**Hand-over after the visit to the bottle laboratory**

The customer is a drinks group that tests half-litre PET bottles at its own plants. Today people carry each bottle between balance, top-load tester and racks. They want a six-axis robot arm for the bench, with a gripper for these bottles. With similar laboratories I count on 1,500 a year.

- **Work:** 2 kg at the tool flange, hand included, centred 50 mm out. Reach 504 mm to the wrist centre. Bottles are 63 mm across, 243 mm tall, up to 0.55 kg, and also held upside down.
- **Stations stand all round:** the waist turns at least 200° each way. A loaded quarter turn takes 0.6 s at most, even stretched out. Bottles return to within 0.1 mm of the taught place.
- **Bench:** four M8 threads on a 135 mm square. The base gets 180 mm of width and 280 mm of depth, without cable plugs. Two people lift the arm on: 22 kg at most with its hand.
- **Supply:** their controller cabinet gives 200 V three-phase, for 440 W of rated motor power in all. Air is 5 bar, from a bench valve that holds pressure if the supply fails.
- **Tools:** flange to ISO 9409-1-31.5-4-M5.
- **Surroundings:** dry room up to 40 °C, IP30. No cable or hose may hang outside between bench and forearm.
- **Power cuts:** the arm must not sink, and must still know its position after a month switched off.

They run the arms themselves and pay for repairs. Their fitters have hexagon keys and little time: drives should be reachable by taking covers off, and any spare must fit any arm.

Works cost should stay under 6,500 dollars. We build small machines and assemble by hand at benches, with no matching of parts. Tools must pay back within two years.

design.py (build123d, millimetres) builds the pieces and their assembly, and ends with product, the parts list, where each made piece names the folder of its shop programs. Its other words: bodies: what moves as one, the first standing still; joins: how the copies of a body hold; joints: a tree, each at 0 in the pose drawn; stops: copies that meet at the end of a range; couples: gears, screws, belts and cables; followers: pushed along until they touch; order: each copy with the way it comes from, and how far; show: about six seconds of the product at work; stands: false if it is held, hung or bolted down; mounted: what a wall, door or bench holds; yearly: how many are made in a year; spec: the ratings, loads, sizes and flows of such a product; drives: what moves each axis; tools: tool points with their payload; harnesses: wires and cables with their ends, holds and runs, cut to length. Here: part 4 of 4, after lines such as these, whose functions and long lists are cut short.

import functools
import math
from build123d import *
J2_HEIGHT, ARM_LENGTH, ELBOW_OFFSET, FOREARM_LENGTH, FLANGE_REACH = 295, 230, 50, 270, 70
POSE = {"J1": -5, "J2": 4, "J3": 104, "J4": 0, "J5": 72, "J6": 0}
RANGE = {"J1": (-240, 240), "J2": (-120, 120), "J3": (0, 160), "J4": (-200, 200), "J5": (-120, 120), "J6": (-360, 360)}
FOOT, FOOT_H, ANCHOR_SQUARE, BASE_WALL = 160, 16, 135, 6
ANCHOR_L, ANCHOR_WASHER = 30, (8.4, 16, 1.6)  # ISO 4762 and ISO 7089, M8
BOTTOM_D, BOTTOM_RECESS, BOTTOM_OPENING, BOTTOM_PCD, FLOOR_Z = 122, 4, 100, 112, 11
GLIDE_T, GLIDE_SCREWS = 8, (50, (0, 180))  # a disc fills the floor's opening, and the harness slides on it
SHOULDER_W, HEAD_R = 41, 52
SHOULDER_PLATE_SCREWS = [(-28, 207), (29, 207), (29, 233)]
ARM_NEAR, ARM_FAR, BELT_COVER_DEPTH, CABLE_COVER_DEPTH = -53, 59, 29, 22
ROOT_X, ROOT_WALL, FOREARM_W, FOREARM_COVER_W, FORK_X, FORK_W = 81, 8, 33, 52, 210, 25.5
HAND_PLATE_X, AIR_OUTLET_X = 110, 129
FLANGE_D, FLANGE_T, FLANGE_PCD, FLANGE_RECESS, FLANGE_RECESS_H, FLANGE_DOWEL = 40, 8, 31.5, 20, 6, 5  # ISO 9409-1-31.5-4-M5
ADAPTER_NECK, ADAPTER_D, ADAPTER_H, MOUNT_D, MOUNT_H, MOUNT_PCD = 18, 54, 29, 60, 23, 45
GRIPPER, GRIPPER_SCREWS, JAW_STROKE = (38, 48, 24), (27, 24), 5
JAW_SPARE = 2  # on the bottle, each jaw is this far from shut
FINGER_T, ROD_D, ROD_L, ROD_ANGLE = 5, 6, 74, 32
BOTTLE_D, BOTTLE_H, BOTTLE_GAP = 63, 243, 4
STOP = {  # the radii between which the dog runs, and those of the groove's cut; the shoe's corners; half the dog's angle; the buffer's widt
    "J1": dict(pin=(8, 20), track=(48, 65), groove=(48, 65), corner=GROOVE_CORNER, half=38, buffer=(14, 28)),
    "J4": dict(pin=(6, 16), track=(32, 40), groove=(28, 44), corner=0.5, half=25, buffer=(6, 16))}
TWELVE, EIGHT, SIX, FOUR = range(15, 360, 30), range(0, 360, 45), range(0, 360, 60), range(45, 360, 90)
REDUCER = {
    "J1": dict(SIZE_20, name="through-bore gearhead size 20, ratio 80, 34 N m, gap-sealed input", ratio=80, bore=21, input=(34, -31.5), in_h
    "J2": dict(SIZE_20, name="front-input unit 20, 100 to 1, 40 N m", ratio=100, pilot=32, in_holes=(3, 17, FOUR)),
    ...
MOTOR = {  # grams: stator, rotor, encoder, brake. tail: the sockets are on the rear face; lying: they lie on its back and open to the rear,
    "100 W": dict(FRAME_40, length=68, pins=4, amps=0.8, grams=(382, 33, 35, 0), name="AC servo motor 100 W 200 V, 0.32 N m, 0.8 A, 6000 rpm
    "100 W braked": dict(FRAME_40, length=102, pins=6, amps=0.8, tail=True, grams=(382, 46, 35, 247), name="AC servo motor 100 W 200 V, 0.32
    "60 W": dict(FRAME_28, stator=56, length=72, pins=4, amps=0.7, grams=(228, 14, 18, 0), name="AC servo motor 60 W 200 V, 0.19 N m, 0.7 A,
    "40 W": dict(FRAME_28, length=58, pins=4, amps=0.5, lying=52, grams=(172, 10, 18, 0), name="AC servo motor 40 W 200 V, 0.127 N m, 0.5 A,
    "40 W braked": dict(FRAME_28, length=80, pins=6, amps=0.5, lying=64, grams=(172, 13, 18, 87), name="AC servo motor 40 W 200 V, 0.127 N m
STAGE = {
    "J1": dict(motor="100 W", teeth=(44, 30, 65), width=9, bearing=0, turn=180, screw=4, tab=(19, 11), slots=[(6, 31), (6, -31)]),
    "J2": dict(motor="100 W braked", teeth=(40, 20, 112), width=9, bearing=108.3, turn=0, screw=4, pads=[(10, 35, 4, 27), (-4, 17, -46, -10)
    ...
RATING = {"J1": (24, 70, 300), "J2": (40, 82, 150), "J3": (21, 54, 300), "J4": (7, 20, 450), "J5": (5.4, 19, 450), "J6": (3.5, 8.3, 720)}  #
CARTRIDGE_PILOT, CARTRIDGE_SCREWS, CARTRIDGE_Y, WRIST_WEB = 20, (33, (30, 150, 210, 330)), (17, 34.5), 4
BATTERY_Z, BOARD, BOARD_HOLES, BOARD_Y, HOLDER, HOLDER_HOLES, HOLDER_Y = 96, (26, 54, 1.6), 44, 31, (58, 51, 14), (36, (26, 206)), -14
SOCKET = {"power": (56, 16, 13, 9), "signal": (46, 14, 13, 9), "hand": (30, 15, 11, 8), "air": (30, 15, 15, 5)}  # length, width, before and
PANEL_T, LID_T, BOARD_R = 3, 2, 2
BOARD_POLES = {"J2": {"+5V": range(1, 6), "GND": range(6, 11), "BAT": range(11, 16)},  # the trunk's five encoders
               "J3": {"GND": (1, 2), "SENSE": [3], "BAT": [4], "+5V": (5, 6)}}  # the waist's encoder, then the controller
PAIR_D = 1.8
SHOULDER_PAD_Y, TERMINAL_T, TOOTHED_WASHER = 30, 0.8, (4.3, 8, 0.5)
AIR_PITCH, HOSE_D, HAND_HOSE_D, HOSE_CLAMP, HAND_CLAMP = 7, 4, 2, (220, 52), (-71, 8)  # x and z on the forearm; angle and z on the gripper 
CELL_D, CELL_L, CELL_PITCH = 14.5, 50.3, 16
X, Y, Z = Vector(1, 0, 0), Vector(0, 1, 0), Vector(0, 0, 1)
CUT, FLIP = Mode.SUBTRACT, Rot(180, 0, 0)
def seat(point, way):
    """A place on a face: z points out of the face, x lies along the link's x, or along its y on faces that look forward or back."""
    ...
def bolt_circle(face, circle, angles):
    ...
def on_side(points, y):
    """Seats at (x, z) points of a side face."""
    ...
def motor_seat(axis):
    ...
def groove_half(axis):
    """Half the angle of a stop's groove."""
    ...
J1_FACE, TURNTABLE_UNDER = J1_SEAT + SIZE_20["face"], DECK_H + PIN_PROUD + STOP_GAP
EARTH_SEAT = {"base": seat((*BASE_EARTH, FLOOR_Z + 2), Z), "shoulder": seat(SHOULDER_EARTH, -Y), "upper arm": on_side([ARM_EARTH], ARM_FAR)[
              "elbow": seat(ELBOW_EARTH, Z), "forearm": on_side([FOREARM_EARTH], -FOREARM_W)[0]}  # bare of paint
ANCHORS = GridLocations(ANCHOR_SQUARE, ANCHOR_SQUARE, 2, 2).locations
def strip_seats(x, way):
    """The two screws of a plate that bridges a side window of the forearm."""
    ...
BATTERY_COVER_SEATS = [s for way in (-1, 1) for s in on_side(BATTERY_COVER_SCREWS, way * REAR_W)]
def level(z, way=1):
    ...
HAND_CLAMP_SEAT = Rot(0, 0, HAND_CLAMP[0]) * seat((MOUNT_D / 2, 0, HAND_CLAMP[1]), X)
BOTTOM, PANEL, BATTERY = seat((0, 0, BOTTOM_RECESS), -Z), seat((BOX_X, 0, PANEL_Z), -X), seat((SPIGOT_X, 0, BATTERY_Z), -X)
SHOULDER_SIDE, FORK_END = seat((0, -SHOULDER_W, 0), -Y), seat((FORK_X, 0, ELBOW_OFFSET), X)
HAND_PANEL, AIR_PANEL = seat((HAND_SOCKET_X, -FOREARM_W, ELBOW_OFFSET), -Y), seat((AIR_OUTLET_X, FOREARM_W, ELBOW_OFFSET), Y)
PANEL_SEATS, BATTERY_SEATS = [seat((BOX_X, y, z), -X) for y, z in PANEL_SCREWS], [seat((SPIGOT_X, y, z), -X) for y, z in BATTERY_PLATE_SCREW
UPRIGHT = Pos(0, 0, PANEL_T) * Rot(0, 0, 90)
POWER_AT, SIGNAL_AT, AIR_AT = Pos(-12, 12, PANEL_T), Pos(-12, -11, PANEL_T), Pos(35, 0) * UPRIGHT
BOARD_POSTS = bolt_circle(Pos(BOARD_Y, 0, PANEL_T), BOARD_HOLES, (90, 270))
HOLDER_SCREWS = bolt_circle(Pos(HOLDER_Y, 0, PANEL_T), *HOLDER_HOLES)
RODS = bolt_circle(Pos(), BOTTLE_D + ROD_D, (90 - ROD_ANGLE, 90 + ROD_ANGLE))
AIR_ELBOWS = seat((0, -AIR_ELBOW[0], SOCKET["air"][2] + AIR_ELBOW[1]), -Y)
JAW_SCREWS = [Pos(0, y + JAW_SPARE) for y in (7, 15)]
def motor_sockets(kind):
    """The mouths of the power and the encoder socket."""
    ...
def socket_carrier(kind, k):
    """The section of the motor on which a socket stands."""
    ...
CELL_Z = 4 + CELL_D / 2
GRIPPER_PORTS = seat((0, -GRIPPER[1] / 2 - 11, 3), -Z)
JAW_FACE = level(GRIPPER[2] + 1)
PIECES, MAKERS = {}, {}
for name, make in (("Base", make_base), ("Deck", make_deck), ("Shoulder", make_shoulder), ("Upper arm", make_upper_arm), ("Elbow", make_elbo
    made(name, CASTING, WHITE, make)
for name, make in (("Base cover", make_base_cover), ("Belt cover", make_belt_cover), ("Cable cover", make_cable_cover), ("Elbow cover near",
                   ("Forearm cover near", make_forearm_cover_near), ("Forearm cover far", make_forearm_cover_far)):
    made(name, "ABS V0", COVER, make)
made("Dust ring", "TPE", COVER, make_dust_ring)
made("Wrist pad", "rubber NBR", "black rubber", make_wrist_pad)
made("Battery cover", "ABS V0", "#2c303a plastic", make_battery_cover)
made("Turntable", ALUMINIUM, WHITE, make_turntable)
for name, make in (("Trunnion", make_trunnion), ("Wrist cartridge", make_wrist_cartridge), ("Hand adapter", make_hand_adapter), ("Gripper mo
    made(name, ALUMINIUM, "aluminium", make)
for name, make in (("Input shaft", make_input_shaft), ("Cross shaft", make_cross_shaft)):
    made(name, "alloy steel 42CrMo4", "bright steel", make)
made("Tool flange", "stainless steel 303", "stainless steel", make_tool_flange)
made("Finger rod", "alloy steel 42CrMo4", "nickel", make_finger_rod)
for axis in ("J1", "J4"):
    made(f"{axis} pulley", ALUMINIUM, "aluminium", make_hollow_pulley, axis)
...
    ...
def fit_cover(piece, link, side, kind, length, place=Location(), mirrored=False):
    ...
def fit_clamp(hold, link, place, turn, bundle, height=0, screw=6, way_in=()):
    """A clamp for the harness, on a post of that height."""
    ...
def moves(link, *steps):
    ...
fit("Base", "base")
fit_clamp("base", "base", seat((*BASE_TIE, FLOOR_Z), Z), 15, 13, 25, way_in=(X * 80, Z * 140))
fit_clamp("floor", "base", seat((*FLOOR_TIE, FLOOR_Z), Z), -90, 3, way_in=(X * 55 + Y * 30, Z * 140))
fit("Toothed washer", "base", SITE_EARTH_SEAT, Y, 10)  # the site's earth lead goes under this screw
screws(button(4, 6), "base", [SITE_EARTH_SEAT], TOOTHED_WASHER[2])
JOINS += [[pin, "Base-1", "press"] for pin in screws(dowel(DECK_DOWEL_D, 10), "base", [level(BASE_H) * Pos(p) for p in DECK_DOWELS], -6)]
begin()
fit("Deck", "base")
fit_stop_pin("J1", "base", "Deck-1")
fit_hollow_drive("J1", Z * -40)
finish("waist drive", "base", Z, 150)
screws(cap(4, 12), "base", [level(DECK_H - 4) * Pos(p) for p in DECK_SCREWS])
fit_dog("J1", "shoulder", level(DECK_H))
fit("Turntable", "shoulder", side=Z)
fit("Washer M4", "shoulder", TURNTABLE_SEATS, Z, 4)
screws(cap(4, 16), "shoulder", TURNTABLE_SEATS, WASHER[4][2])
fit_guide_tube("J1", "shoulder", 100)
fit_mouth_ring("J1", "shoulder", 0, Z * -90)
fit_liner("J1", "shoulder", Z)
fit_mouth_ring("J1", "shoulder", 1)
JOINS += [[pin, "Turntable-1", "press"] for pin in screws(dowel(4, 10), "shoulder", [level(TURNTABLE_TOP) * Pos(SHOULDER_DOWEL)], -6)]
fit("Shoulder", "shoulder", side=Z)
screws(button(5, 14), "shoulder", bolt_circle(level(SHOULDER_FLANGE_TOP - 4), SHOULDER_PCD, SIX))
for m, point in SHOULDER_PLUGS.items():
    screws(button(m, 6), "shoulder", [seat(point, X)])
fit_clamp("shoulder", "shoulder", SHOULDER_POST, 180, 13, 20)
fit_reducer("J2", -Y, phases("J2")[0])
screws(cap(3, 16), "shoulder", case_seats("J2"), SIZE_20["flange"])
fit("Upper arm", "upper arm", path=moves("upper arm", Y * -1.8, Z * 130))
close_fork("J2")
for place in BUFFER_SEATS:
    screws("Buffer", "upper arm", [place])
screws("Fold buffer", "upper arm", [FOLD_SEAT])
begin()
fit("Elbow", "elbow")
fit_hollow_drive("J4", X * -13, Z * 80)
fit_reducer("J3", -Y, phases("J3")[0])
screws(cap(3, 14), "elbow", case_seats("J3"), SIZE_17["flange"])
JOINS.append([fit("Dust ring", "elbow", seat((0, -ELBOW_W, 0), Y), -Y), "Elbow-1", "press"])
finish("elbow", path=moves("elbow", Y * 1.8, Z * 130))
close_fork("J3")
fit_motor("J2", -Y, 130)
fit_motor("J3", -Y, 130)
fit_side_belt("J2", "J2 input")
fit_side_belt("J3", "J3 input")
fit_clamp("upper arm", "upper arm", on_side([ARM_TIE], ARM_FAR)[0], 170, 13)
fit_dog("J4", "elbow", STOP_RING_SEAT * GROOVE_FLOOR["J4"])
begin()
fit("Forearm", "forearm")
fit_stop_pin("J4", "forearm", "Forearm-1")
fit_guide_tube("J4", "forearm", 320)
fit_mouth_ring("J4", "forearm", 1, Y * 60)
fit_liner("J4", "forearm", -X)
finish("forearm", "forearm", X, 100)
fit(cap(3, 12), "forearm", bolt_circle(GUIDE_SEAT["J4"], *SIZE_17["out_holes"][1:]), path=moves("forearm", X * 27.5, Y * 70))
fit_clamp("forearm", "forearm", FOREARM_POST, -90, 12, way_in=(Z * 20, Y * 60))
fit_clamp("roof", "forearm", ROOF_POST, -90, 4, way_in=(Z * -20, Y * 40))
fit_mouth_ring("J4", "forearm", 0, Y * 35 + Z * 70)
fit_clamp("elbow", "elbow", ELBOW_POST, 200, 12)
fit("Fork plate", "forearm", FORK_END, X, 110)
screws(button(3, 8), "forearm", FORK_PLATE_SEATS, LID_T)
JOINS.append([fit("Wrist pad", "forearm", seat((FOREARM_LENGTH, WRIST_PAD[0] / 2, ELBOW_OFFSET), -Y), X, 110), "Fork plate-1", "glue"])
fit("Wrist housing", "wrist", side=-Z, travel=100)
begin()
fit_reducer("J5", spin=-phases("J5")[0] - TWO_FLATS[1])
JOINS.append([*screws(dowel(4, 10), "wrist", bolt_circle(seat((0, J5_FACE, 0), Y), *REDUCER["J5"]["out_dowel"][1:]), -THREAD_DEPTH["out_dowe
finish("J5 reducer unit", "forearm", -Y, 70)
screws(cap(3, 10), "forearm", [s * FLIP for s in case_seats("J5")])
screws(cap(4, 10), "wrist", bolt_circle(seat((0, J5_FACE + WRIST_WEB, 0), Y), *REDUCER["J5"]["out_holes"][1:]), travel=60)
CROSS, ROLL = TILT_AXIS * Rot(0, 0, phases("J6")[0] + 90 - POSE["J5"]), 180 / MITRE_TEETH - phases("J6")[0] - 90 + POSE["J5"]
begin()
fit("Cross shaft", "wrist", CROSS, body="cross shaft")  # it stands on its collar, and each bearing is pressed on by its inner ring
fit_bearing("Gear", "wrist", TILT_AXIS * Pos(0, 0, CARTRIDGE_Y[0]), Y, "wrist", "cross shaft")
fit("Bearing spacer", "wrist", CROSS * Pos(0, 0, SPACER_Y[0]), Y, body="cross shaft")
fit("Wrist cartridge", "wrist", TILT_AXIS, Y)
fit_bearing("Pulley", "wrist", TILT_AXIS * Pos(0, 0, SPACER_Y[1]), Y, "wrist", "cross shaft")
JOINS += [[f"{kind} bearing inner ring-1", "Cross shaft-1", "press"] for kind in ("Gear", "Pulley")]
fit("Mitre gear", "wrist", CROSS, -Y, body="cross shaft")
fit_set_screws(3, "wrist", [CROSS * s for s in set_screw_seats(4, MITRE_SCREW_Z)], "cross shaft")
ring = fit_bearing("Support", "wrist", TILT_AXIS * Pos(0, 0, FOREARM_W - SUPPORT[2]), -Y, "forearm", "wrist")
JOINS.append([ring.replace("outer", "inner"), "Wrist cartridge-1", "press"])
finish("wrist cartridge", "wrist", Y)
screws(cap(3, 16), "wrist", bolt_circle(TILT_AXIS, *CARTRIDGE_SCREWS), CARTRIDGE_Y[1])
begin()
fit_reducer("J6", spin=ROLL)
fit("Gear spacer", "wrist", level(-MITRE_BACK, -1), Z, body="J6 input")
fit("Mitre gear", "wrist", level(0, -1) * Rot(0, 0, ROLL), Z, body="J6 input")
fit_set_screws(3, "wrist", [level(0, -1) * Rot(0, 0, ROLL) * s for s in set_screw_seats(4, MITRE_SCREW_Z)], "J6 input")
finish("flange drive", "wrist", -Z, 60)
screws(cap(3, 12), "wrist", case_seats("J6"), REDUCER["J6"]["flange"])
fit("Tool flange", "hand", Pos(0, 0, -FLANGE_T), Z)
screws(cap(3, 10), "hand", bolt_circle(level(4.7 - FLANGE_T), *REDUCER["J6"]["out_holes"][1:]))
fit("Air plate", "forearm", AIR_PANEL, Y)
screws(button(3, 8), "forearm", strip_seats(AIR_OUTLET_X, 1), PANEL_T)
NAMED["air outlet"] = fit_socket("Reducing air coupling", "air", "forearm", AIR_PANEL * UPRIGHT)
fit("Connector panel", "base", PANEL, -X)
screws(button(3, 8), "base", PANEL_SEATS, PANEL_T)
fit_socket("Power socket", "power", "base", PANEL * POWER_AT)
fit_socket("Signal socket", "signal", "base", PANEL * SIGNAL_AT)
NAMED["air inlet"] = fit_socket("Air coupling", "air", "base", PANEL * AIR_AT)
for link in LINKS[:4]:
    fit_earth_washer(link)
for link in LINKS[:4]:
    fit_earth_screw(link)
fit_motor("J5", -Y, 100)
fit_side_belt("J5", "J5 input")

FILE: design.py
fit_motor("J6", Y, 80)
fit("Shim", "wrist", CROSS * Pos(0, 0, CARTRIDGE_Y[1]), Y, body="cross shaft")
fit_side_belt("J6", "cross shaft")
fit_earth_washer("forearm")
fit_earth_screw("forearm")
# The hand socket is plugged before its panel is screwed on
begin()
fit("Socket plate", "forearm", HAND_PANEL)
fit_socket("Hand socket", "hand", "forearm", HAND_PANEL * UPRIGHT)
finish("hand panel", "forearm", -Y, 50)
screws(button(3, 8), "forearm", strip_seats(HAND_PLATE_X, -1), PANEL_T)
# Battery
fit("Battery plate", "base", BATTERY, -X)
screws(button(3, 8), "base", BATTERY_SEATS, PANEL_T)
HOLDER_AT, BOARD_AT = BATTERY * Pos(HOLDER_Y, 0, PANEL_T), BATTERY * Pos(BOARD_Y, 0, PANEL_T + 8)
fit("Cell holder", "base", HOLDER_AT, -X)
screws(button(3, 6), "base", [BATTERY * p for p in HOLDER_SCREWS], 2)
screws(post(3, 8), "base", [BATTERY * p for p in BOARD_POSTS])
fit("Battery board", "base", BOARD_AT, -X)
NAMED["board screws"] = screws(button(3, 6), "base", [BATTERY * p for p in BOARD_POSTS], 8 + BOARD[2])
for k in (-1, 0, 1):
    JOINS.append([fit("Cell", "base", HOLDER_AT * seat((-CELL_L / 2, k * CELL_PITCH, CELL_Z), X), -X), "Cell holder-1", "snap"])
# Covers
begin()
fit("Bottom plate", "base", BOTTOM)
fit("Glide disc", "base", BOTTOM * Pos(0, 0, -GLIDE_T), Z)
screws(button(3, 8), "base", bolt_circle(BOTTOM, *GLIDE_SCREWS), LID_T)
finish("bottom", "base", -Z)
screws(button(3, 8), "base", bolt_circle(BOTTOM, BOTTOM_PCD, FOUR), LID_T)
fit_cover("Base cover", "base", -Y, "base", 8)
fit_cover("Base cover", "base", Y, "base", 8, Rot(0, 0, 180))
fit("Battery cover", "base", side=-X, travel=70)
screws(button(3, 8), "base", BATTERY_COVER_SEATS[:2])
screws(button(3, 8), "base", BATTERY_COVER_SEATS[2:])
fit("Shoulder plate", "shoulder", SHOULDER_SIDE, -Y, 60)
screws(button(3, 6), "shoulder", on_side(SHOULDER_PLATE_SCREWS, -SHOULDER_W), LID_T)
fit_cover("Belt cover", "upper arm", -Y, "belt", 30)
fit_cover("Cable cover", "upper arm", Y, "cable", 25)
fit_cover("Elbow cover near", "elbow", -Y, "elbow", 8)
fit_cover("Elbow cover far", "elbow", Z, "elbow", 8, mirrored=True)
fit_cover("Forearm cover near", "forearm", -Y, "forearm", 8)
fit_cover("Forearm cover far", "forearm", Y, "forearm", 8, mirrored=True)
# Hand
begin()
fit("Hand adapter", "hand")
JOINS += [[pin, "Hand adapter-1", "press"] for pin in screws(dowel(FLANGE_DOWEL, 12), "hand", bolt_circle(level(0, -1), FLANGE_PCD, [0]), -7)]
finish("hand adapter", "hand", Z)
screws(cap(5, 30), "hand", bolt_circle(level(ADAPTER_H - 6), FLANGE_PCD, FOUR))
fit("Gripper mount", "hand", Pos(0, 0, ADAPTER_H), Z)
screws(cap(4, 20), "hand", bolt_circle(level(ADAPTER_H + 14), MOUNT_PCD, range(0, 360, 90)))
step(copies("Gripper body", "hand", GRIPPER_AT) + copies("Gripper jaw", "near jaw", Location()) + copies("Gripper jaw", "far jaw", Location()), "hand", Z)
screws(cap(4, 25), "hand", [GRIPPER_AT * level(GRIPPER[2] - 7) * p for p in GridLocations(*GRIPPER_SCREWS, 2, 2).locations])
for jaw in ("near jaw", "far jaw"):
    begin()
    fit("Finger plate", jaw, JAW_FACE)
    fit("Finger rod", jaw, [JAW_FACE * p * Pos(0, 0, FINGER_T) for p in RODS], Z)
    screws(cap(3, 12), jaw, [JAW_FACE * p * FLIP for p in RODS])
    finish(jaw + " finger", jaw, Z)
    screws(cap(3, 10), jaw, [JAW_FACE * p for p in JAW_SCREWS], FINGER_T)
fit_clamp("cover", "forearm", on_side([HOSE_CLAMP], FOREARM_COVER_W)[0], 150, 2 * HAND_HOSE_D, screw=30)
NAMED["last clamp"] = fit_clamp("hand", "hand", Pos(0, 0, ADAPTER_H) * HAND_CLAMP_SEAT, 180, 2 * HAND_HOSE_D)
BOTTLE_AT = GRIPPER_AT * JAW_FACE * Pos(0, 0, FINGER_T + BOTTLE_GAP)
step(copies("Bottle", "hand", BOTTLE_AT) + copies("Bottle cap", "hand", BOTTLE_AT * Pos(0, 0, BOTTLE_H)), "hand", Z, 80)
# On the bench
ANCHOR_BOLTS = []
for place in (level(FOOT_H) * p for p in ANCHORS):
    aside = Y * math.copysign(40, place.position.Y)
    fit("Anchor washer", "base", place, path=moves("base", Z * 5, aside))
    ANCHOR_BOLTS.append(fit(cap(8, ANCHOR_L), "base", place * Pos(0, 0, ANCHOR_WASHER[2]), path=moves("base", Z * 35, aside)))

# ======== Joints, gearing and drives

AXES = {"J1": ("base", (0, 0, J1_FACE), Z), "J2": ("upper arm", (0, 0, 0), Y), "J3": ("elbow", (0, 0, 0), Y), "J4": ("elbow", (ROOT_X, 0, ELBOW_OFFSET), X), "J5": ("wrist", (0, 0, 0), Y), "J6": ("hand", (0, 0, -FLANGE_T), Z)}
JOINTS, DRIVES, GEARING, FOLLOWERS, STOPS = [], [], [], [], []


def hinge(name, on, moved, link, point, direction, **more):
    JOINTS.append({"name": name, "type": "hinge", "on": on, "moves": moved, "at": at(link, point), "axis": way(link, direction), **more})


for k, axis in enumerate(AXES):
    hinge(axis, LINKS[k], LINKS[k + 1], *AXES[axis], range=[end - POSE[axis] for end in RANGE[axis]])
hinge("cross shaft", "wrist", "cross shaft", *AXES["J5"])
for axis, (rated, peak, speed) in RATING.items():
    link, ratio = CARRIES_MOTOR[axis], REDUCER[axis]["ratio"]
    hinge(f"{axis} input", "wrist" if axis == "J6" else link, f"{axis} input", *AXES[axis])
    hinge(f"{axis} motor", link, f"{axis} motor", link, motor_seat(axis).position, Y if axis == "J6" else AXES[axis][2])
    # The J2 and J3 motors ride on the output's link, from which the input turns once more
    GEARING.append({"follows": f"{axis} input", "drive": axis, "ratio": {"J2": -ratio - 1, "J3": ratio + 1}.get(axis, -ratio), "between": [f"{axis} wave generator-1", f"{axis} reducer {'housing' if axis == 'J3' else 'output'}-1"], "unit": True})
    DRIVES.append({"joint": axis, "by": NAMED[axis], "rated": rated, "peak": peak, "speed": speed, "brake": "braked" in STAGE[axis]["motor"], **({"with": "J5"} if axis == "J6" else {})})
GEARING.append({"follows": "cross shaft", "drive": "J6 input", "ratio": -1, "between": ["Mitre gear-1", "Mitre gear-2"]})
for axis, link, grooved in (("J1", "shoulder", "Turntable-1"), ("J4", "elbow", "J4 stop ring-1")):
    dog, travel = f"{axis} dog", groove_half(axis) - STOP[axis]["half"]
    hinge(dog, link, dog, *AXES[axis], range=[-travel, travel])
    for shoe, end in ((f"{dog} shoe-1", travel), (f"{dog} shoe-2", -travel)):
        FOLLOWERS.append({"joint": dog, "between": [shoe, f"{axis} stop pin-1"], "pushed": True})
        STOPS.append({"joint": dog, "at": end, "between": [shoe, grooved]})
for k, jaw in enumerate(("near jaw", "far jaw"), 1):
    JOINTS.append({"name": jaw, "type": "slide", "on": "hand", "moves": jaw, "at": at(jaw, 0, 10, 18), "axis": way(jaw, Y), "range": [0, JAW_STROKE - JAW_SPARE]})  # from the bottle outward; empty, it shuts by JAW_SPARE more
    DRIVES.append({"joint": jaw, "by": ["Gripper body-1", f"Gripper jaw-{k}"], "rated": 40, "peak": 40, "speed": 100})

# ======== Wiring
# The controller stands in its own cabinet; it fuses every rail below but the cells', and its stop button cuts the six amplifiers and the brake outputs.
#   200 V three-phase, 0.8 A (J1 to J3), 0.7 A (J4) or 0.5 A (J5, J6), three times that at peak: an amplifier each -> power socket -> U, V, W of each motor
#   Earth: power socket -> one AWG18 conductor to the base and one through J1 to J4 -> a crimped splice in each casting up to the forearm -> that casting's own screw, and its motors
#   24 V, 0.3 A a brake: brake outputs -> signal socket -> the spring-applied brakes of J2, J3 and J5
#   5 V, 0.1 A an encoder: controller -> signal socket -> battery board -> each encoder
#   3.6 V, 0.2 mA: three cells -> diodes and fuse of the battery board -> each encoder; their 0 V wires meet the cells' minus on that board
#   Encoder data: a screened twisted pair from the signal socket to each encoder; its drain wire has a pole of its own at both ends
#   24 V, 0.2 A, and eight hand inputs: controller -> signal socket -> hand socket
#   Air, 5 bar: a 5/2 valve of the bench, behind its check valve -> the middle two of the four hoses from base to forearm -> two thin hoses -> the gripper's two ports
# Every wire that shares the trunk with the motors' is insulated for 600 V. The trunk is braided where it bends (J2, J3); where it twists (J1, J4) its wires lie loose and greased, in PTFE sleeves.
# Waist and forearm have harnesses of their own. The trunk's plugs pass the guide tubes at both its ends, so it is only unplugged to change the J1 or J4 belt or take the forearm off.


def plug(copy, link, mouth, by, **more):
    return {"on": copy, "by": by, "at": at(link, mouth.position), "out": way(link, normal(mouth)), "row": way(link, mouth.x_axis.direction), **more}


def behind(place, kind, port=0):
    return place * Pos(port * AIR_PITCH, 0, -SOCKET[kind][3]) * FLIP


def led(link, *points):
    return [at(link, *p) for p in points]


PORTS, SLEEVE = (-1.5, -0.5, 0.5, 1.5), "a marker sleeve names it"
ENDS = {
    "Waist": {"power": plug("Power socket-1", "base", behind(PANEL * POWER_AT * Pos(-18, 0), "power"), "Micro-Fit 2x2"),
              "encoders": plug("Signal socket-1", "base", behind(PANEL * SIGNAL_AT * Pos(-14, 3.5), "signal"), "JST PHD 2x4"),
              "battery": {"board": "Battery board-1", "ref": "J3", "after": NAMED["board screws"][-1]}},
    "Arm": {"power": plug("Power socket-1", "base", behind(PANEL * POWER_AT, "power"), "Micro-Fit 2x5"),
            "wrist power": plug("Power socket-1", "base", behind(PANEL * POWER_AT * Pos(18, 0), "power"), "Micro-Fit 2x3"),
            "encoders": plug("Signal socket-1", "base", behind(PANEL * SIGNAL_AT * Pos(11, -3.5), "signal"), "JST PHD 2x8", keyed=SLEEVE),
            "brakes": plug("Signal socket-1", "base", behind(PANEL * SIGNAL_AT * Pos(14, 3.5), "signal"), "DF11 2x3"),
            "24 V": plug("Signal socket-1", "base", behind(PANEL * SIGNAL_AT * Pos(-11, -3.5), "signal"), "DF11 2x5"),
            "battery": {"board": "Battery board-1", "ref": "J2", "after": NAMED["board screws"][-1], "keyed": SLEEVE}},
    "Forearm": {"hand inputs": plug("Hand socket-1", "forearm", behind(HAND_PANEL * UPRIGHT, "hand"), "JST PHD 2x5")}}
# The plug pairs between trunk and forearm stand in the far window
for pair, by, x in (("power pair", "Micro-Fit 2x4", 112), ("encoder pair", "JST PHD 2x6", 104), ("24 V pair", "DF11 2x6", 97)):
    for name, other, out in (("Arm", "Forearm", -Z), ("Forearm", "Arm", Z)):
        ENDS[name][pair] = {"by": by, "body": "forearm", "mates": f"{other}.{pair}", "at": at("forearm", x, 26, 50), "out": way("forearm", out), "row": way("forearm", Y)}
HARNESS_OF = dict(zip(LINKS, ("Waist", "Arm", "Arm", "Arm", "Forearm")))
EARTH_TAILS = {"base": (X, (-86, -42, 17), X), "shoulder": (X, (10, -24, 224), Z), "upper arm": (Z, (18, 65, 96), Z), "elbow": (-X, (-50, 38, 62), Z), "forearm": (-Z, (124, -22, 62), Y)}  # the way from the screw; the splice, and its way
for link, (out, point, along) in EARTH_TAILS.items():
    ring = EARTH_SEAT[link] * Pos(0, 0, TOOTHED_WASHER[2])
    ENDS[HARNESS_OF[link]][f"{link} earth"] = {"on": NAMED[link, "earth"], "by": "ring M4", "at": at(link, ring.position), "out": way(link, out), "row": way(link, normal(ring))}
    ENDS[HARNESS_OF[link]][f"{link} splice"] = {"by": "splice", "body": link, "at": at(link, point), "along": way(link, along)}
WIRES, CABLES, PINS = {name: [] for name in ENDS}, {name: [] for name in ENDS}, {}


def next_pin(harness, socket):
    PINS[harness, socket] = PINS.get((harness, socket), 0) + 1
    return f"{socket}.{PINS[harness, socket]}"


def legs(link, start, pair, end):
    """The harness and the two pins of each stretch of a wire to that link; a wire to the forearm is parted at that pair."""
    first = "Waist" if link == "base" else "Arm"
    start = start if "." in start else next_pin(first, start)
    if link != "forearm":
        return [(first, start, end)]
    middle = next_pin(first, pair)
    return [(first, start, middle), ("Forearm", middle, end)]


def wire(net, stretches, gauge, colour, amps=0):
    for harness, start, end in stretches:
        WIRES[harness].append([net, start, end, f"AWG{gauge} PTFE flex 600 V {colour}", amps])


for k, (axis, stage) in enumerate(STAGE.items(), 1):
    motor, link = MOTOR[stage["motor"]], CARRIES_MOTOR[axis]
    for n, (end, by, mouth) in enumerate(zip("me", (f"JST PA {motor['pins']}", "JST GH 6"), motor_sockets(stage["motor"]))):
        ENDS[HARNESS_OF[link]][f"{end}{k}"] = plug(NAMED[axis, socket_carrier(stage["motor"], n)], link, motor_seat(axis) * Rot(0, 0, stage["turn"]) * mouth, by, keyed=SLEEVE)
    for pin, (phase, colour) in enumerate(zip("UVW", ("red", "white", "black")), 1):
        wire(f"{phase}{k}", legs(link, "wrist power" if link == "forearm" else "power", "power pair", f"m{k}.{pin}"), 26, colour, motor["amps"])
    wire("PE", [(HARNESS_OF[link], f"{link} splice.1", f"m{k}.4")], 26, "green-yellow")
    for pin, sign, colour in ((5, "+", "yellow"), (6, "-", "blue"))[:motor["pins"] - 4]:
        wire(f"BRAKE{k}{sign}", legs(link, "brakes", "24 V pair", f"m{k}.{pin}"), 26, colour, 0.3)
    for pin, (net, colour, load) in enumerate((("+5V", "red", 0.1), ("GND", "black", 0.1), ("BAT", "orange", 0.001)), 1):
        pole = BOARD_POLES["J3"][net][0] if link == "base" else BOARD_POLES["J2"][net][k - 2]
        wire(net, legs(link, f"battery.{pole}", "encoder pair", f"e{k}.{pin}"), 28, colour, load)
    cores = ((f"DATA{k}+", "blue", 0.02), (f"DATA{k}-", "violet", 0.02), ("SCREEN", "grey", 0))
    for cable in zip(*(legs(link, "encoders", "encoder pair", f"e{k}.{pin}") for pin in (4, 5, 6))):
        pins = [(start.split("."), end.split(".")) for _, start, end in cable]
        CABLES[cable[0][0]].append({"kind": "2x0.08 screened twisted pair with drain, robot cable", "d": PAIR_D, "from": pins[0][0][0], "to": pins[0][1][0],
                                    "cores": [[net, start[1], end[1], *rest] for (net, *rest), (start, end) in zip(cores, pins)]})
for pin, (net, colour, load) in enumerate([("+24V", "brown", 0.2), ("0V", "blue", 0.2), *((f"HAND{n}", "grey", 0.01) for n in range(1, 9))], 1):
    wire(net, legs("forearm", "24 V", "24 V pair", f"hand inputs.{pin}"), 28, colour, load)
for net, gauge, colour, load in (("+5V", 24, "red", 0.6), ("GND", 24, "black", 0.6), ("SENSE", 28, "white", 0.001)):
    wire(net, legs("base", "encoders", None, f"battery.{BOARD_POLES['J3'][net][-1]}"), gauge, colour, load)
for start, link in zip(["power", "power", *(f"{link} splice.1" for link in LINKS[1:])], EARTH_SEAT):
    wire("PE", legs(link, start, "power pair", f"{link} splice.1"), 18, "green-yellow")
    wire("PE", [(HARNESS_OF[link], f"{link} splice.1", f"{link} earth.1")], 18, "green-yellow")
for k, port in enumerate(PORTS, 1):
    ENDS["Arm"][f"in{k}"] = plug(NAMED["air inlet"], "base", behind(PANEL * AIR_AT, "air", port), "fitting")
    ENDS["Arm"][f"out{k}"] = plug(NAMED["air outlet"], "forearm", behind(AIR_PANEL * UPRIGHT, "air", port), "fitting")
    CABLES["Arm"].append({"kind": "PU hose", "d": HOSE_D, "from": f"in{k}", "to": f"out{k}"})


def harness(name, last_link, holds, runs):
    return {"name": name, "after": NAMED[last_link, "earth"], "ends": ENDS[name], "wires": WIRES[name], "cables": CABLES[name], "holds": {hold: HOLDS[hold] for hold in holds}, "runs": runs}


def braided(*via):
    return {"via": list(via), "cover": "braid"}


CABLE_Y = ARM_FAR + 9
HOLDS["branch"] = {"at": at("base", -104, -38, 30), "along": way("base", Vector(4, -2, -3))}
WAIST_HARNESS = harness("Waist", "base", ["branch", "floor"], [
    ["power", 48, "base splice", 23, "floor"], ["base earth", 22, "base splice"],
    ["encoders", 36, "branch", 45, "floor"],
    ["battery", 112, *led("base", (-134, 34, 74), (-128, 22, 58), (-122, -4, 46), (-115, -27, 37)), "branch"],
    ["floor", 135, *led("base", (-30, -53, 14), (15, -55, 16), (38, -46, 34)), "m1"],
    ["floor", 128, *led("base", (-30, -51, 14), (15, -53, 15), (38, -44, 26)), "e1"]])

ARM_HARNESS = harness("Arm", "elbow", LINKS[:5], [
    ["power", 84, *led("base", (-112, 0, 30), (-98, 22, 40)), "base"],
    ["wrist power", 72, *led("base", (-114, 14, 29), (-97, 24, 40)), "base"],
    ["encoders", 80, *led("base", (-114, 8, 48), (-97, 24, 45)), "base"],
    ["brakes", 76, *led("base", (-114, 10, 43), (-97, 24, 44)), "base"],
    ["24 V", 94, *led("base", (-112, -10, 49), (-97, 22, 45)), "base"],
    ["battery", 125, *led("base", (-139, 31, 98), (-132, 28, 72), (-100, 30, 52)), "base"],
    *([f"in{k}", length, *led("base", (-100, 32, 41)), "base"] for k, length in enumerate((78, 75, 73, 73), 1)),
    # J1: a spiral of about one and a quarter turns round the axis, in the base
    ["base", 620, *led("base", (-66, -34, 42), (-30, -49, 36), (3, -34, 28), (14, 0, 22), (3, 34, 19), (-30, 48, 18), (-64, 36, 18), (-80, 2, 18), (-64, -28, 21), (-34, -31, 30),
                       (-11, -16, 48), (0, -2, 74), (0, 0, 95), (0, 0, 180)), "shoulder"],
    ["shoulder", 52, *led("shoulder", (2, -4, 238), (8, -19, 237)), "shoulder splice", 19, "shoulder earth"],
    braided("shoulder", 250, *led("shoulder", (0, 10, 262), (0, 18, 286), (0, 40, J2_HEIGHT)), *led("upper arm", (-2, 61, 7), (-7, CABLE_Y + 1, 28), (-15, CABLE_Y, 58), (-13, CABLE_Y, 100)), "upper arm"),
    ["upper arm", 95, *led("upper arm", (-6, 72, 156), (-18, 73, 148), (-22, 72, 118)), "m2"],
    ["upper arm", 80, *led("upper arm", (-6, 66, 156), (-18, 67, 150), (-29, 71, 134)), "e2"],
    ["upper arm", 115, *led("upper arm", (7, 73, 157), (17, 73, 146), (17, 73, 104)), "m3"],
    ["upper arm", 100, *led("upper arm", (8, 70, 158), (19, 70, 146), (14, 72, 118)), "e3"],
    ["upper arm", 90, *led("upper arm", (8, 64, 156), (18, 65, 145)), "upper arm splice", 29, "upper arm earth"],
    # J3: a long, flat S through the trunnion
    braided("upper arm", 180, *led("upper arm", (1, CABLE_Y + 2, ARM_LENGTH - 40), (2, 63, ARM_LENGTH - 15)), *led("elbow", (0, 42, 3), (-6, 24, 20), (-8, 21, 40)), "elbow"),
    ["elbow", 62, *led("elbow", (-20, 28, 78), (-38, 14, 76)), "m4"],
    ["elbow", 70, *led("elbow", (-22, 28, 76), (-46, 15, 75)), "e4"],
    ["elbow", 65, *led("elbow", (-22, 34, 78), (-42, 39, 78)), "elbow splice", 22, "elbow earth"],
    # J4: a loop under the elbow covers and one under the wrist's motors
    ["elbow", 450, *led("elbow", (-16, 33, 79), (-36, 34, 88), (-58, 27, 82), (-66, 14, 67), (-54, 3, 53), *((x, 0, ELBOW_OFFSET) for x in (-28, 0, 98))),
     *led("forearm", (124, 5, 41), (146, 15, 27), (172, 21, 20), (191, 13, 19), (195, -3, 21), (180, -16, 26)), "forearm"],
    *(["forearm", length, *led("forearm", (132, -18, 36), (124, -4, 54)), f"out{k}"] for k, length in enumerate((86, 85, 88, 94), 1)),
    ["forearm", 80, *led("forearm", (128, -8, 22), (115, 14, 23)), "power pair"],
    ["forearm", 90, *led("forearm", (124, -10, 22), (108, 12, 24)), "encoder pair"],
    ["forearm", 98, *led("forearm", (120, -12, 22), (102, 12, 24)), "24 V pair"]])
FOREARM_HARNESS = harness("Forearm", "forearm", ["roof"], [
    ["power pair", 45, "roof"], ["encoder pair", 51, "roof"], ["24 V pair", 56, "roof"],
    ["hand inputs", 105, *led("forearm", (97, -17, 60), (100, -18, 78), (98, 4, 80), (97, 20, 72)), "24 V pair"],
    ["roof", 68, *led("forearm", (141, 7, 78), (133, -4, 64)), "forearm splice", 18, "forearm earth"],
    ["roof", 81, *led("forearm", (150, 10, 79), (160, 25, 74), (162, 38, 74), (156, 46, 72)), "m5"],
    ["roof", 76, *led("forearm", (140, 12, 79), (143, 25, 74), (144, 37, 73), (154, 46, 69)), "e5"],
    ["roof", 102, *led("forearm", (162, -7, 78), (174, -28, 73), (186, -33, 69)), "m6"],
    ["roof", 132, *led("forearm", (165, 2, 81), (194, -14, 77), (200, -32, 71), (190, -43, 68), (179, -33, 68)), "e6"]])
CELL_LEADS = {
    "name": "Cells", "after": NAMED["board screws"][-1],
    "ends": {"holder": plug("Cell holder-1", "base", HOLDER_AT * Pos(HOLDER[0] / 2 - 2, 14, HOLDER[2]) * Rot(0, 0, 90), "lead", pitch=2), "board": {"board": "Battery board-1", "ref": "J1"}},
    "runs": [["holder", 30, *led("base", (-133, 19, BATTERY_Z - 14)), "board"]],
    "wires": [*([f"CELL{k}", f"holder.{k}", f"board.{k}", "AWG26 red", 0.001] for k in (1, 2, 3)), ["GND", "holder.4", "board.4", "AWG26 black", 0.001]]}
HAND_HOSES = {
    "name": "Hand air", "after": NAMED["last clamp"],
    "ends": {"arm": plug(NAMED["air outlet"], "forearm", AIR_PANEL * UPRIGHT * AIR_ELBOWS, "fitting", pitch=AIR_PITCH),
             "gripper": plug("Gripper body-1", "hand", GRIPPER_AT * GRIPPER_PORTS, "fitting", pitch=AIR_PITCH)},
    "holds": {hold: HOLDS[hold] for hold in ("cover", "hand")},
    "runs": [{"via": ["arm", 78, *led("forearm", (188, 55, ELBOW_OFFSET + 9)), "cover", 340, *led("wrist", (-20, 90, -15), (-10, 130, -60), (0, 80, -85), (0, 42, -80)), "hand", 18, "gripper"], "cover": "bonded"}],
    "cables": [{"kind": "PU hose black", "d": HAND_HOSE_D, "from": "arm", "to": "gripper"}] * 2}
HARNESSES = [WAIST_HARNESS, ARM_HARNESS, FOREARM_HARNESS, CELL_LEADS, HAND_HOSES]


def placed(piece):
    shape = MAKERS[piece]()
    return [place * shape for place in PLACES[piece]]


if __name__ == "__main__":
    assembly = Compound(children=[
        *placed("Base"),  # Base
        *placed("Deck"),  # Deck
        *placed("Shoulder"),  # Shoulder
        *placed("Upper arm"),  # Upper arm
        *placed("Elbow"),  # Elbow
        *placed("Forearm"),  # Forearm
        *placed("Wrist housing"),  # Wrist housing
        *placed("Base cover"),  # Base cover
        *placed("Belt cover"),  # Belt cover
        *placed("Cable cover"),  # Cable cover
        *placed("Elbow cover near"),  # Elbow cover near
        *placed("Elbow cover far"),  # Elbow cover far
        *placed("Forearm cover near"),  # Forearm cover near
        *placed("Forearm cover far"),  # Forearm cover far
        *placed("Dust ring"),  # Dust ring
        *placed("Wrist pad"),  # Wrist pad
        *placed("Battery cover"),  # Battery cover
        *placed("Turntable"),  # Turntable
        *placed("Trunnion"),  # Trunnion
        *placed("Wrist cartridge"),  # Wrist cartridge
        *placed("Hand adapter"),  # Hand adapter
        *placed("Gripper mount"),  # Gripper mount
        *placed("Finger plate"),  # Finger plate
        *placed("Input shaft"),  # Input shaft
        *placed("Cross shaft"),  # Cross shaft
        *placed("Tool flange"),  # Tool flange
        *placed("Finger rod"),  # Finger rod
        *placed("J1 pulley"),  # J1 pulley
        *placed("J1 guide tube"),  # J1 guide tube
        *placed("J1 guide collar"),  # J1 guide collar
        *placed("J1 mouth ring"),  # J1 mouth ring
        *placed("J1 dog shoe"),  # J1 dog shoe
        *placed("J1 dog buffer"),  # J1 dog buffer
        *placed("J4 pulley"),  # J4 pulley
        *placed("J4 guide tube"),  # J4 guide tube
        *placed("J4 guide collar"),  # J4 guide collar
        *placed("J4 mouth ring"),  # J4 mouth ring
        *placed("J4 dog shoe"),  # J4 dog shoe
        *placed("J4 dog buffer"),  # J4 dog buffer
        *placed("J4 stop ring"),  # J4 stop ring
        *placed("J1 motor plate"),  # J1 motor plate
        *placed("J2 motor plate"),  # J2 motor plate
        *placed("J3 motor plate"),  # J3 motor plate
        *placed("J4 motor plate"),  # J4 motor plate
        *placed("Wrist motor plate"),  # Wrist motor plate
        *placed("Bottom plate"),  # Bottom plate
        *placed("Connector panel"),  # Connector panel
        *placed("Battery plate"),  # Battery plate
        *placed("Shoulder plate"),  # Shoulder plate
        *placed("Fork plate"),  # Fork plate
        *placed("Socket plate"),  # Socket plate
        *placed("Air plate"),  # Air plate
        *placed("Glide disc"),  # Glide disc
        *placed("Battery board"),  # Battery board
        *placed("J1 reducer housing"),  # J1 reducer housing
        *placed("J1 reducer output"),  # J1 reducer output
        *placed("J1 wave generator"),  # J1 wave generator
        *placed("J1 belt"),  # J1 belt
        *placed("J2 reducer housing"),  # J2 reducer housing
        *placed("J2 reducer output"),  # J2 reducer output
        *placed("J2 wave generator"),  # J2 wave generator
        *placed("J2 belt"),  # J2 belt
        *placed("J3 reducer housing"),  # J3 reducer housing
        *placed("J3 reducer output"),  # J3 reducer output
        *placed("J3 wave generator"),  # J3 wave generator
        *placed("J3 belt"),  # J3 belt
        *placed("J4 reducer housing"),  # J4 reducer housing
        *placed("J4 reducer output"),  # J4 reducer output
        *placed("J4 wave generator"),  # J4 wave generator
        *placed("J4 belt"),  # J4 belt
        *placed("J5 reducer housing"),  # J5 reducer housing
        *placed("J5 reducer output"),  # J5 reducer output
        *placed("J5 wave generator"),  # J5 wave generator
        *placed("J5 belt"),  # J5 belt
        *placed("J6 reducer housing"),  # J6 reducer housing
        *placed("J6 reducer output"),  # J6 reducer output
        *placed("J6 wave generator"),  # J6 wave generator
        *placed("J6 belt"),  # J6 belt
        *placed("Motor 100 W"),  # Motor 100 W
        *placed("Rotor 100 W"),  # Rotor 100 W
        *placed("Encoder 100 W"),  # Encoder 100 W
        *placed("Motor 100 W braked"),  # Motor 100 W braked
        *placed("Rotor 100 W braked"),  # Rotor 100 W braked
        *placed("Encoder 100 W braked"),  # Encoder 100 W braked
        *placed("Brake 100 W"),  # Brake 100 W
        *placed("Motor 60 W"),  # Motor 60 W
        *placed("Rotor 60 W"),  # Rotor 60 W
        *placed("Encoder 60 W"),  # Encoder 60 W
        *placed("Motor 40 W"),  # Motor 40 W
        *placed("Rotor 40 W"),  # Rotor 40 W
        *placed("Encoder 40 W"),  # Encoder 40 W
        *placed("Motor 40 W braked"),  # Motor 40 W braked
        *placed("Rotor 40 W braked"),  # Rotor 40 W braked
        *placed("Encoder 40 W braked"),  # Encoder 40 W braked
        *placed("Brake 40 W"),  # Brake 40 W
        *placed("Support bearing outer ring"),  # Support bearing outer ring
        *placed("Gear bearing outer ring"),  # Gear bearing outer ring
        *placed("Pulley bearing outer ring"),  # Pulley bearing outer ring
        *placed("Support bearing inner ring"),  # Support bearing inner ring
        *placed("Gear bearing inner ring"),  # Gear bearing inner ring
        *placed("Pulley bearing inner ring"),  # Pulley bearing inner ring
        *placed("Mitre gear"),  # Mitre gear
        *placed("Shim"),  # Shim
        *placed("Gear spacer"),  # Gear spacer
        *placed("Bearing spacer"),  # Bearing spacer
        *placed("J1 tube liner"),  # J1 tube liner
        *placed("J4 tube liner"),  # J4 tube liner
        *placed("Tipped set screw"),  # Tipped set screw
        *placed("Set screw tip"),  # Set screw tip
        *placed("Washer M3"),  # Washer M3
        *placed("Washer M4"),  # Washer M4
        *placed("J1 stop pin"),  # J1 stop pin
        *placed("J4 stop pin"),  # J4 stop pin
        *placed("Key"),  # Key
        *placed("Toothed washer"),  # Toothed washer
        *placed("Anchor washer"),  # Anchor washer
        *placed("Buffer"),  # Buffer
        *placed("Fold buffer"),  # Fold buffer
        *placed("Power socket"),  # Power socket
        *placed("Signal socket"),  # Signal socket
        *placed("Screw lock"),  # Screw lock
        *placed("Hand socket"),  # Hand socket
        *placed("Air coupling"),  # Air coupling
        *placed("Reducing air coupling"),  # Reducing air coupling
        *placed("Cell holder"),  # Cell holder
        *placed("Cell"),  # Cell
        *placed("Gripper body"),  # Gripper body
        *placed("Gripper jaw"),  # Gripper jaw
        *placed("Bottle"),  # Bottle
        *placed("Bottle cap"),  # Bottle cap
        *placed("Post M3x25"),  # Post M3x25
        *placed("Cable clamp 13"),  # Cable clamp 13
        *placed("Button screw M3x6"),  # Button screw M3x6
        *placed("Cable clamp 3"),  # Cable clamp 3
        *placed("Button screw M4x6"),  # Button screw M4x6
        *placed("Dowel 4x10"),  # Dowel 4x10
        *placed("Cap screw M3x16"),  # Cap screw M3x16
        *placed("Cap screw M4x10"),  # Cap screw M4x10
        *placed("Motor pulley 30T"),  # Motor pulley 30T
        *placed("Set screw M4x4"),  # Set screw M4x4
        *placed("Cap screw M4x14"),  # Cap screw M4x14
        *placed("Cap screw M4x12"),  # Cap screw M4x12
        *placed("Cap screw M4x16"),  # Cap screw M4x16
        *placed("Button screw M5x14"),  # Button screw M5x14
        *placed("Button screw M6x6"),  # Button screw M6x6
        *placed("Post M3x20"),  # Post M3x20
        *placed("Cap screw M3x10"),  # Cap screw M3x10
        *placed("Cap screw M3x8"),  # Cap screw M3x8
        *placed("Cap screw M3x14"),  # Cap screw M3x14
        *placed("Cap screw M3x18"),  # Cap screw M3x18
        *placed("Motor pulley 24T"),  # Motor pulley 24T
        *placed("Set screw M3x4"),  # Set screw M3x4
        *placed("Button screw M3x10"),  # Button screw M3x10
        *placed("Motor pulley 20T"),  # Motor pulley 20T
        *placed("Driven pulley 40T"),  # Driven pulley 40T
        *placed("Driven pulley 20T"),  # Driven pulley 20T
        *placed("Cap screw M3x12"),  # Cap screw M3x12
        *placed("Cable clamp 12"),  # Cable clamp 12
        *placed("Cable clamp 4"),  # Cable clamp 4
        *placed("Button screw M3x8"),  # Button screw M3x8
        *placed("Button screw M4x8"),  # Button screw M4x8
        *placed("Driven pulley 24T"),  # Driven pulley 24T
        *placed("Post M3x8"),  # Post M3x8
        *placed("Button screw M3x30"),  # Button screw M3x30
        *placed("Button screw M3x25"),  # Button screw M3x25
        *placed("Dowel 5x12"),  # Dowel 5x12
        *placed("Cap screw M5x30"),  # Cap screw M5x30
        *placed("Cap screw M4x20"),  # Cap screw M4x20
        *placed("Cap screw M4x25"),  # Cap screw M4x25
        *placed("Cap screw M8x30"),  # Cap screw M8x30
    ])

product = {
    "name": "Six-axis bench robot, 2 kg, 504 mm, with bottle gripper",
    "yearly": 1500,
    "pieces": PIECES, "bodies": BODIES, "joins": JOINS, "joints": JOINTS, "couples": GEARING + COUPLES, "followers": FOLLOWERS, "stops": STOPS,
    "drives": DRIVES, "order": STEPS[0], "harnesses": HARNESSES,
    "tools": [{"on": "Tool flange-1", "at": at("hand", 0, 0, 50), "payload_kg": 2}],
    "stands": False, "mounted": ["Base-1", *ANCHOR_BOLTS],
    "show": [
        {"move": {"J2": -4, "J3": -12, "J5": 16}, "seconds": 0.7},
        {"move": {"J1": -50, "J2": -25, "J3": 5, "J4": 70, "J5": -110, "J6": 180}, "seconds": 1.4},
        {"move": {"J1": 55, "J2": 22, "J3": -38, "J4": 0, "J5": 16, "J6": -180}, "seconds": 1.6},
        {"move": {"J2": 27, "J3": -28, "J5": 1}, "seconds": 0.6},
        {"move": {"near jaw": JAW_STROKE - JAW_SPARE, "far jaw": JAW_STROKE - JAW_SPARE}, "seconds": 0.4},
        {"move": {"near jaw": 0, "far jaw": 0}, "seconds": 0.4},
        {"move": {"J1": 0, "J2": 0, "J3": 0, "J5": 0, "J6": 0}, "seconds": 1.3}],
    "spec": {"grams": 19000 + 560, "volts": 200, "watts": 440, "ip": 30, "mates": [["Tool flange-1", "PCD 31.5"], ["Base-1", "holes 135"]]},
}
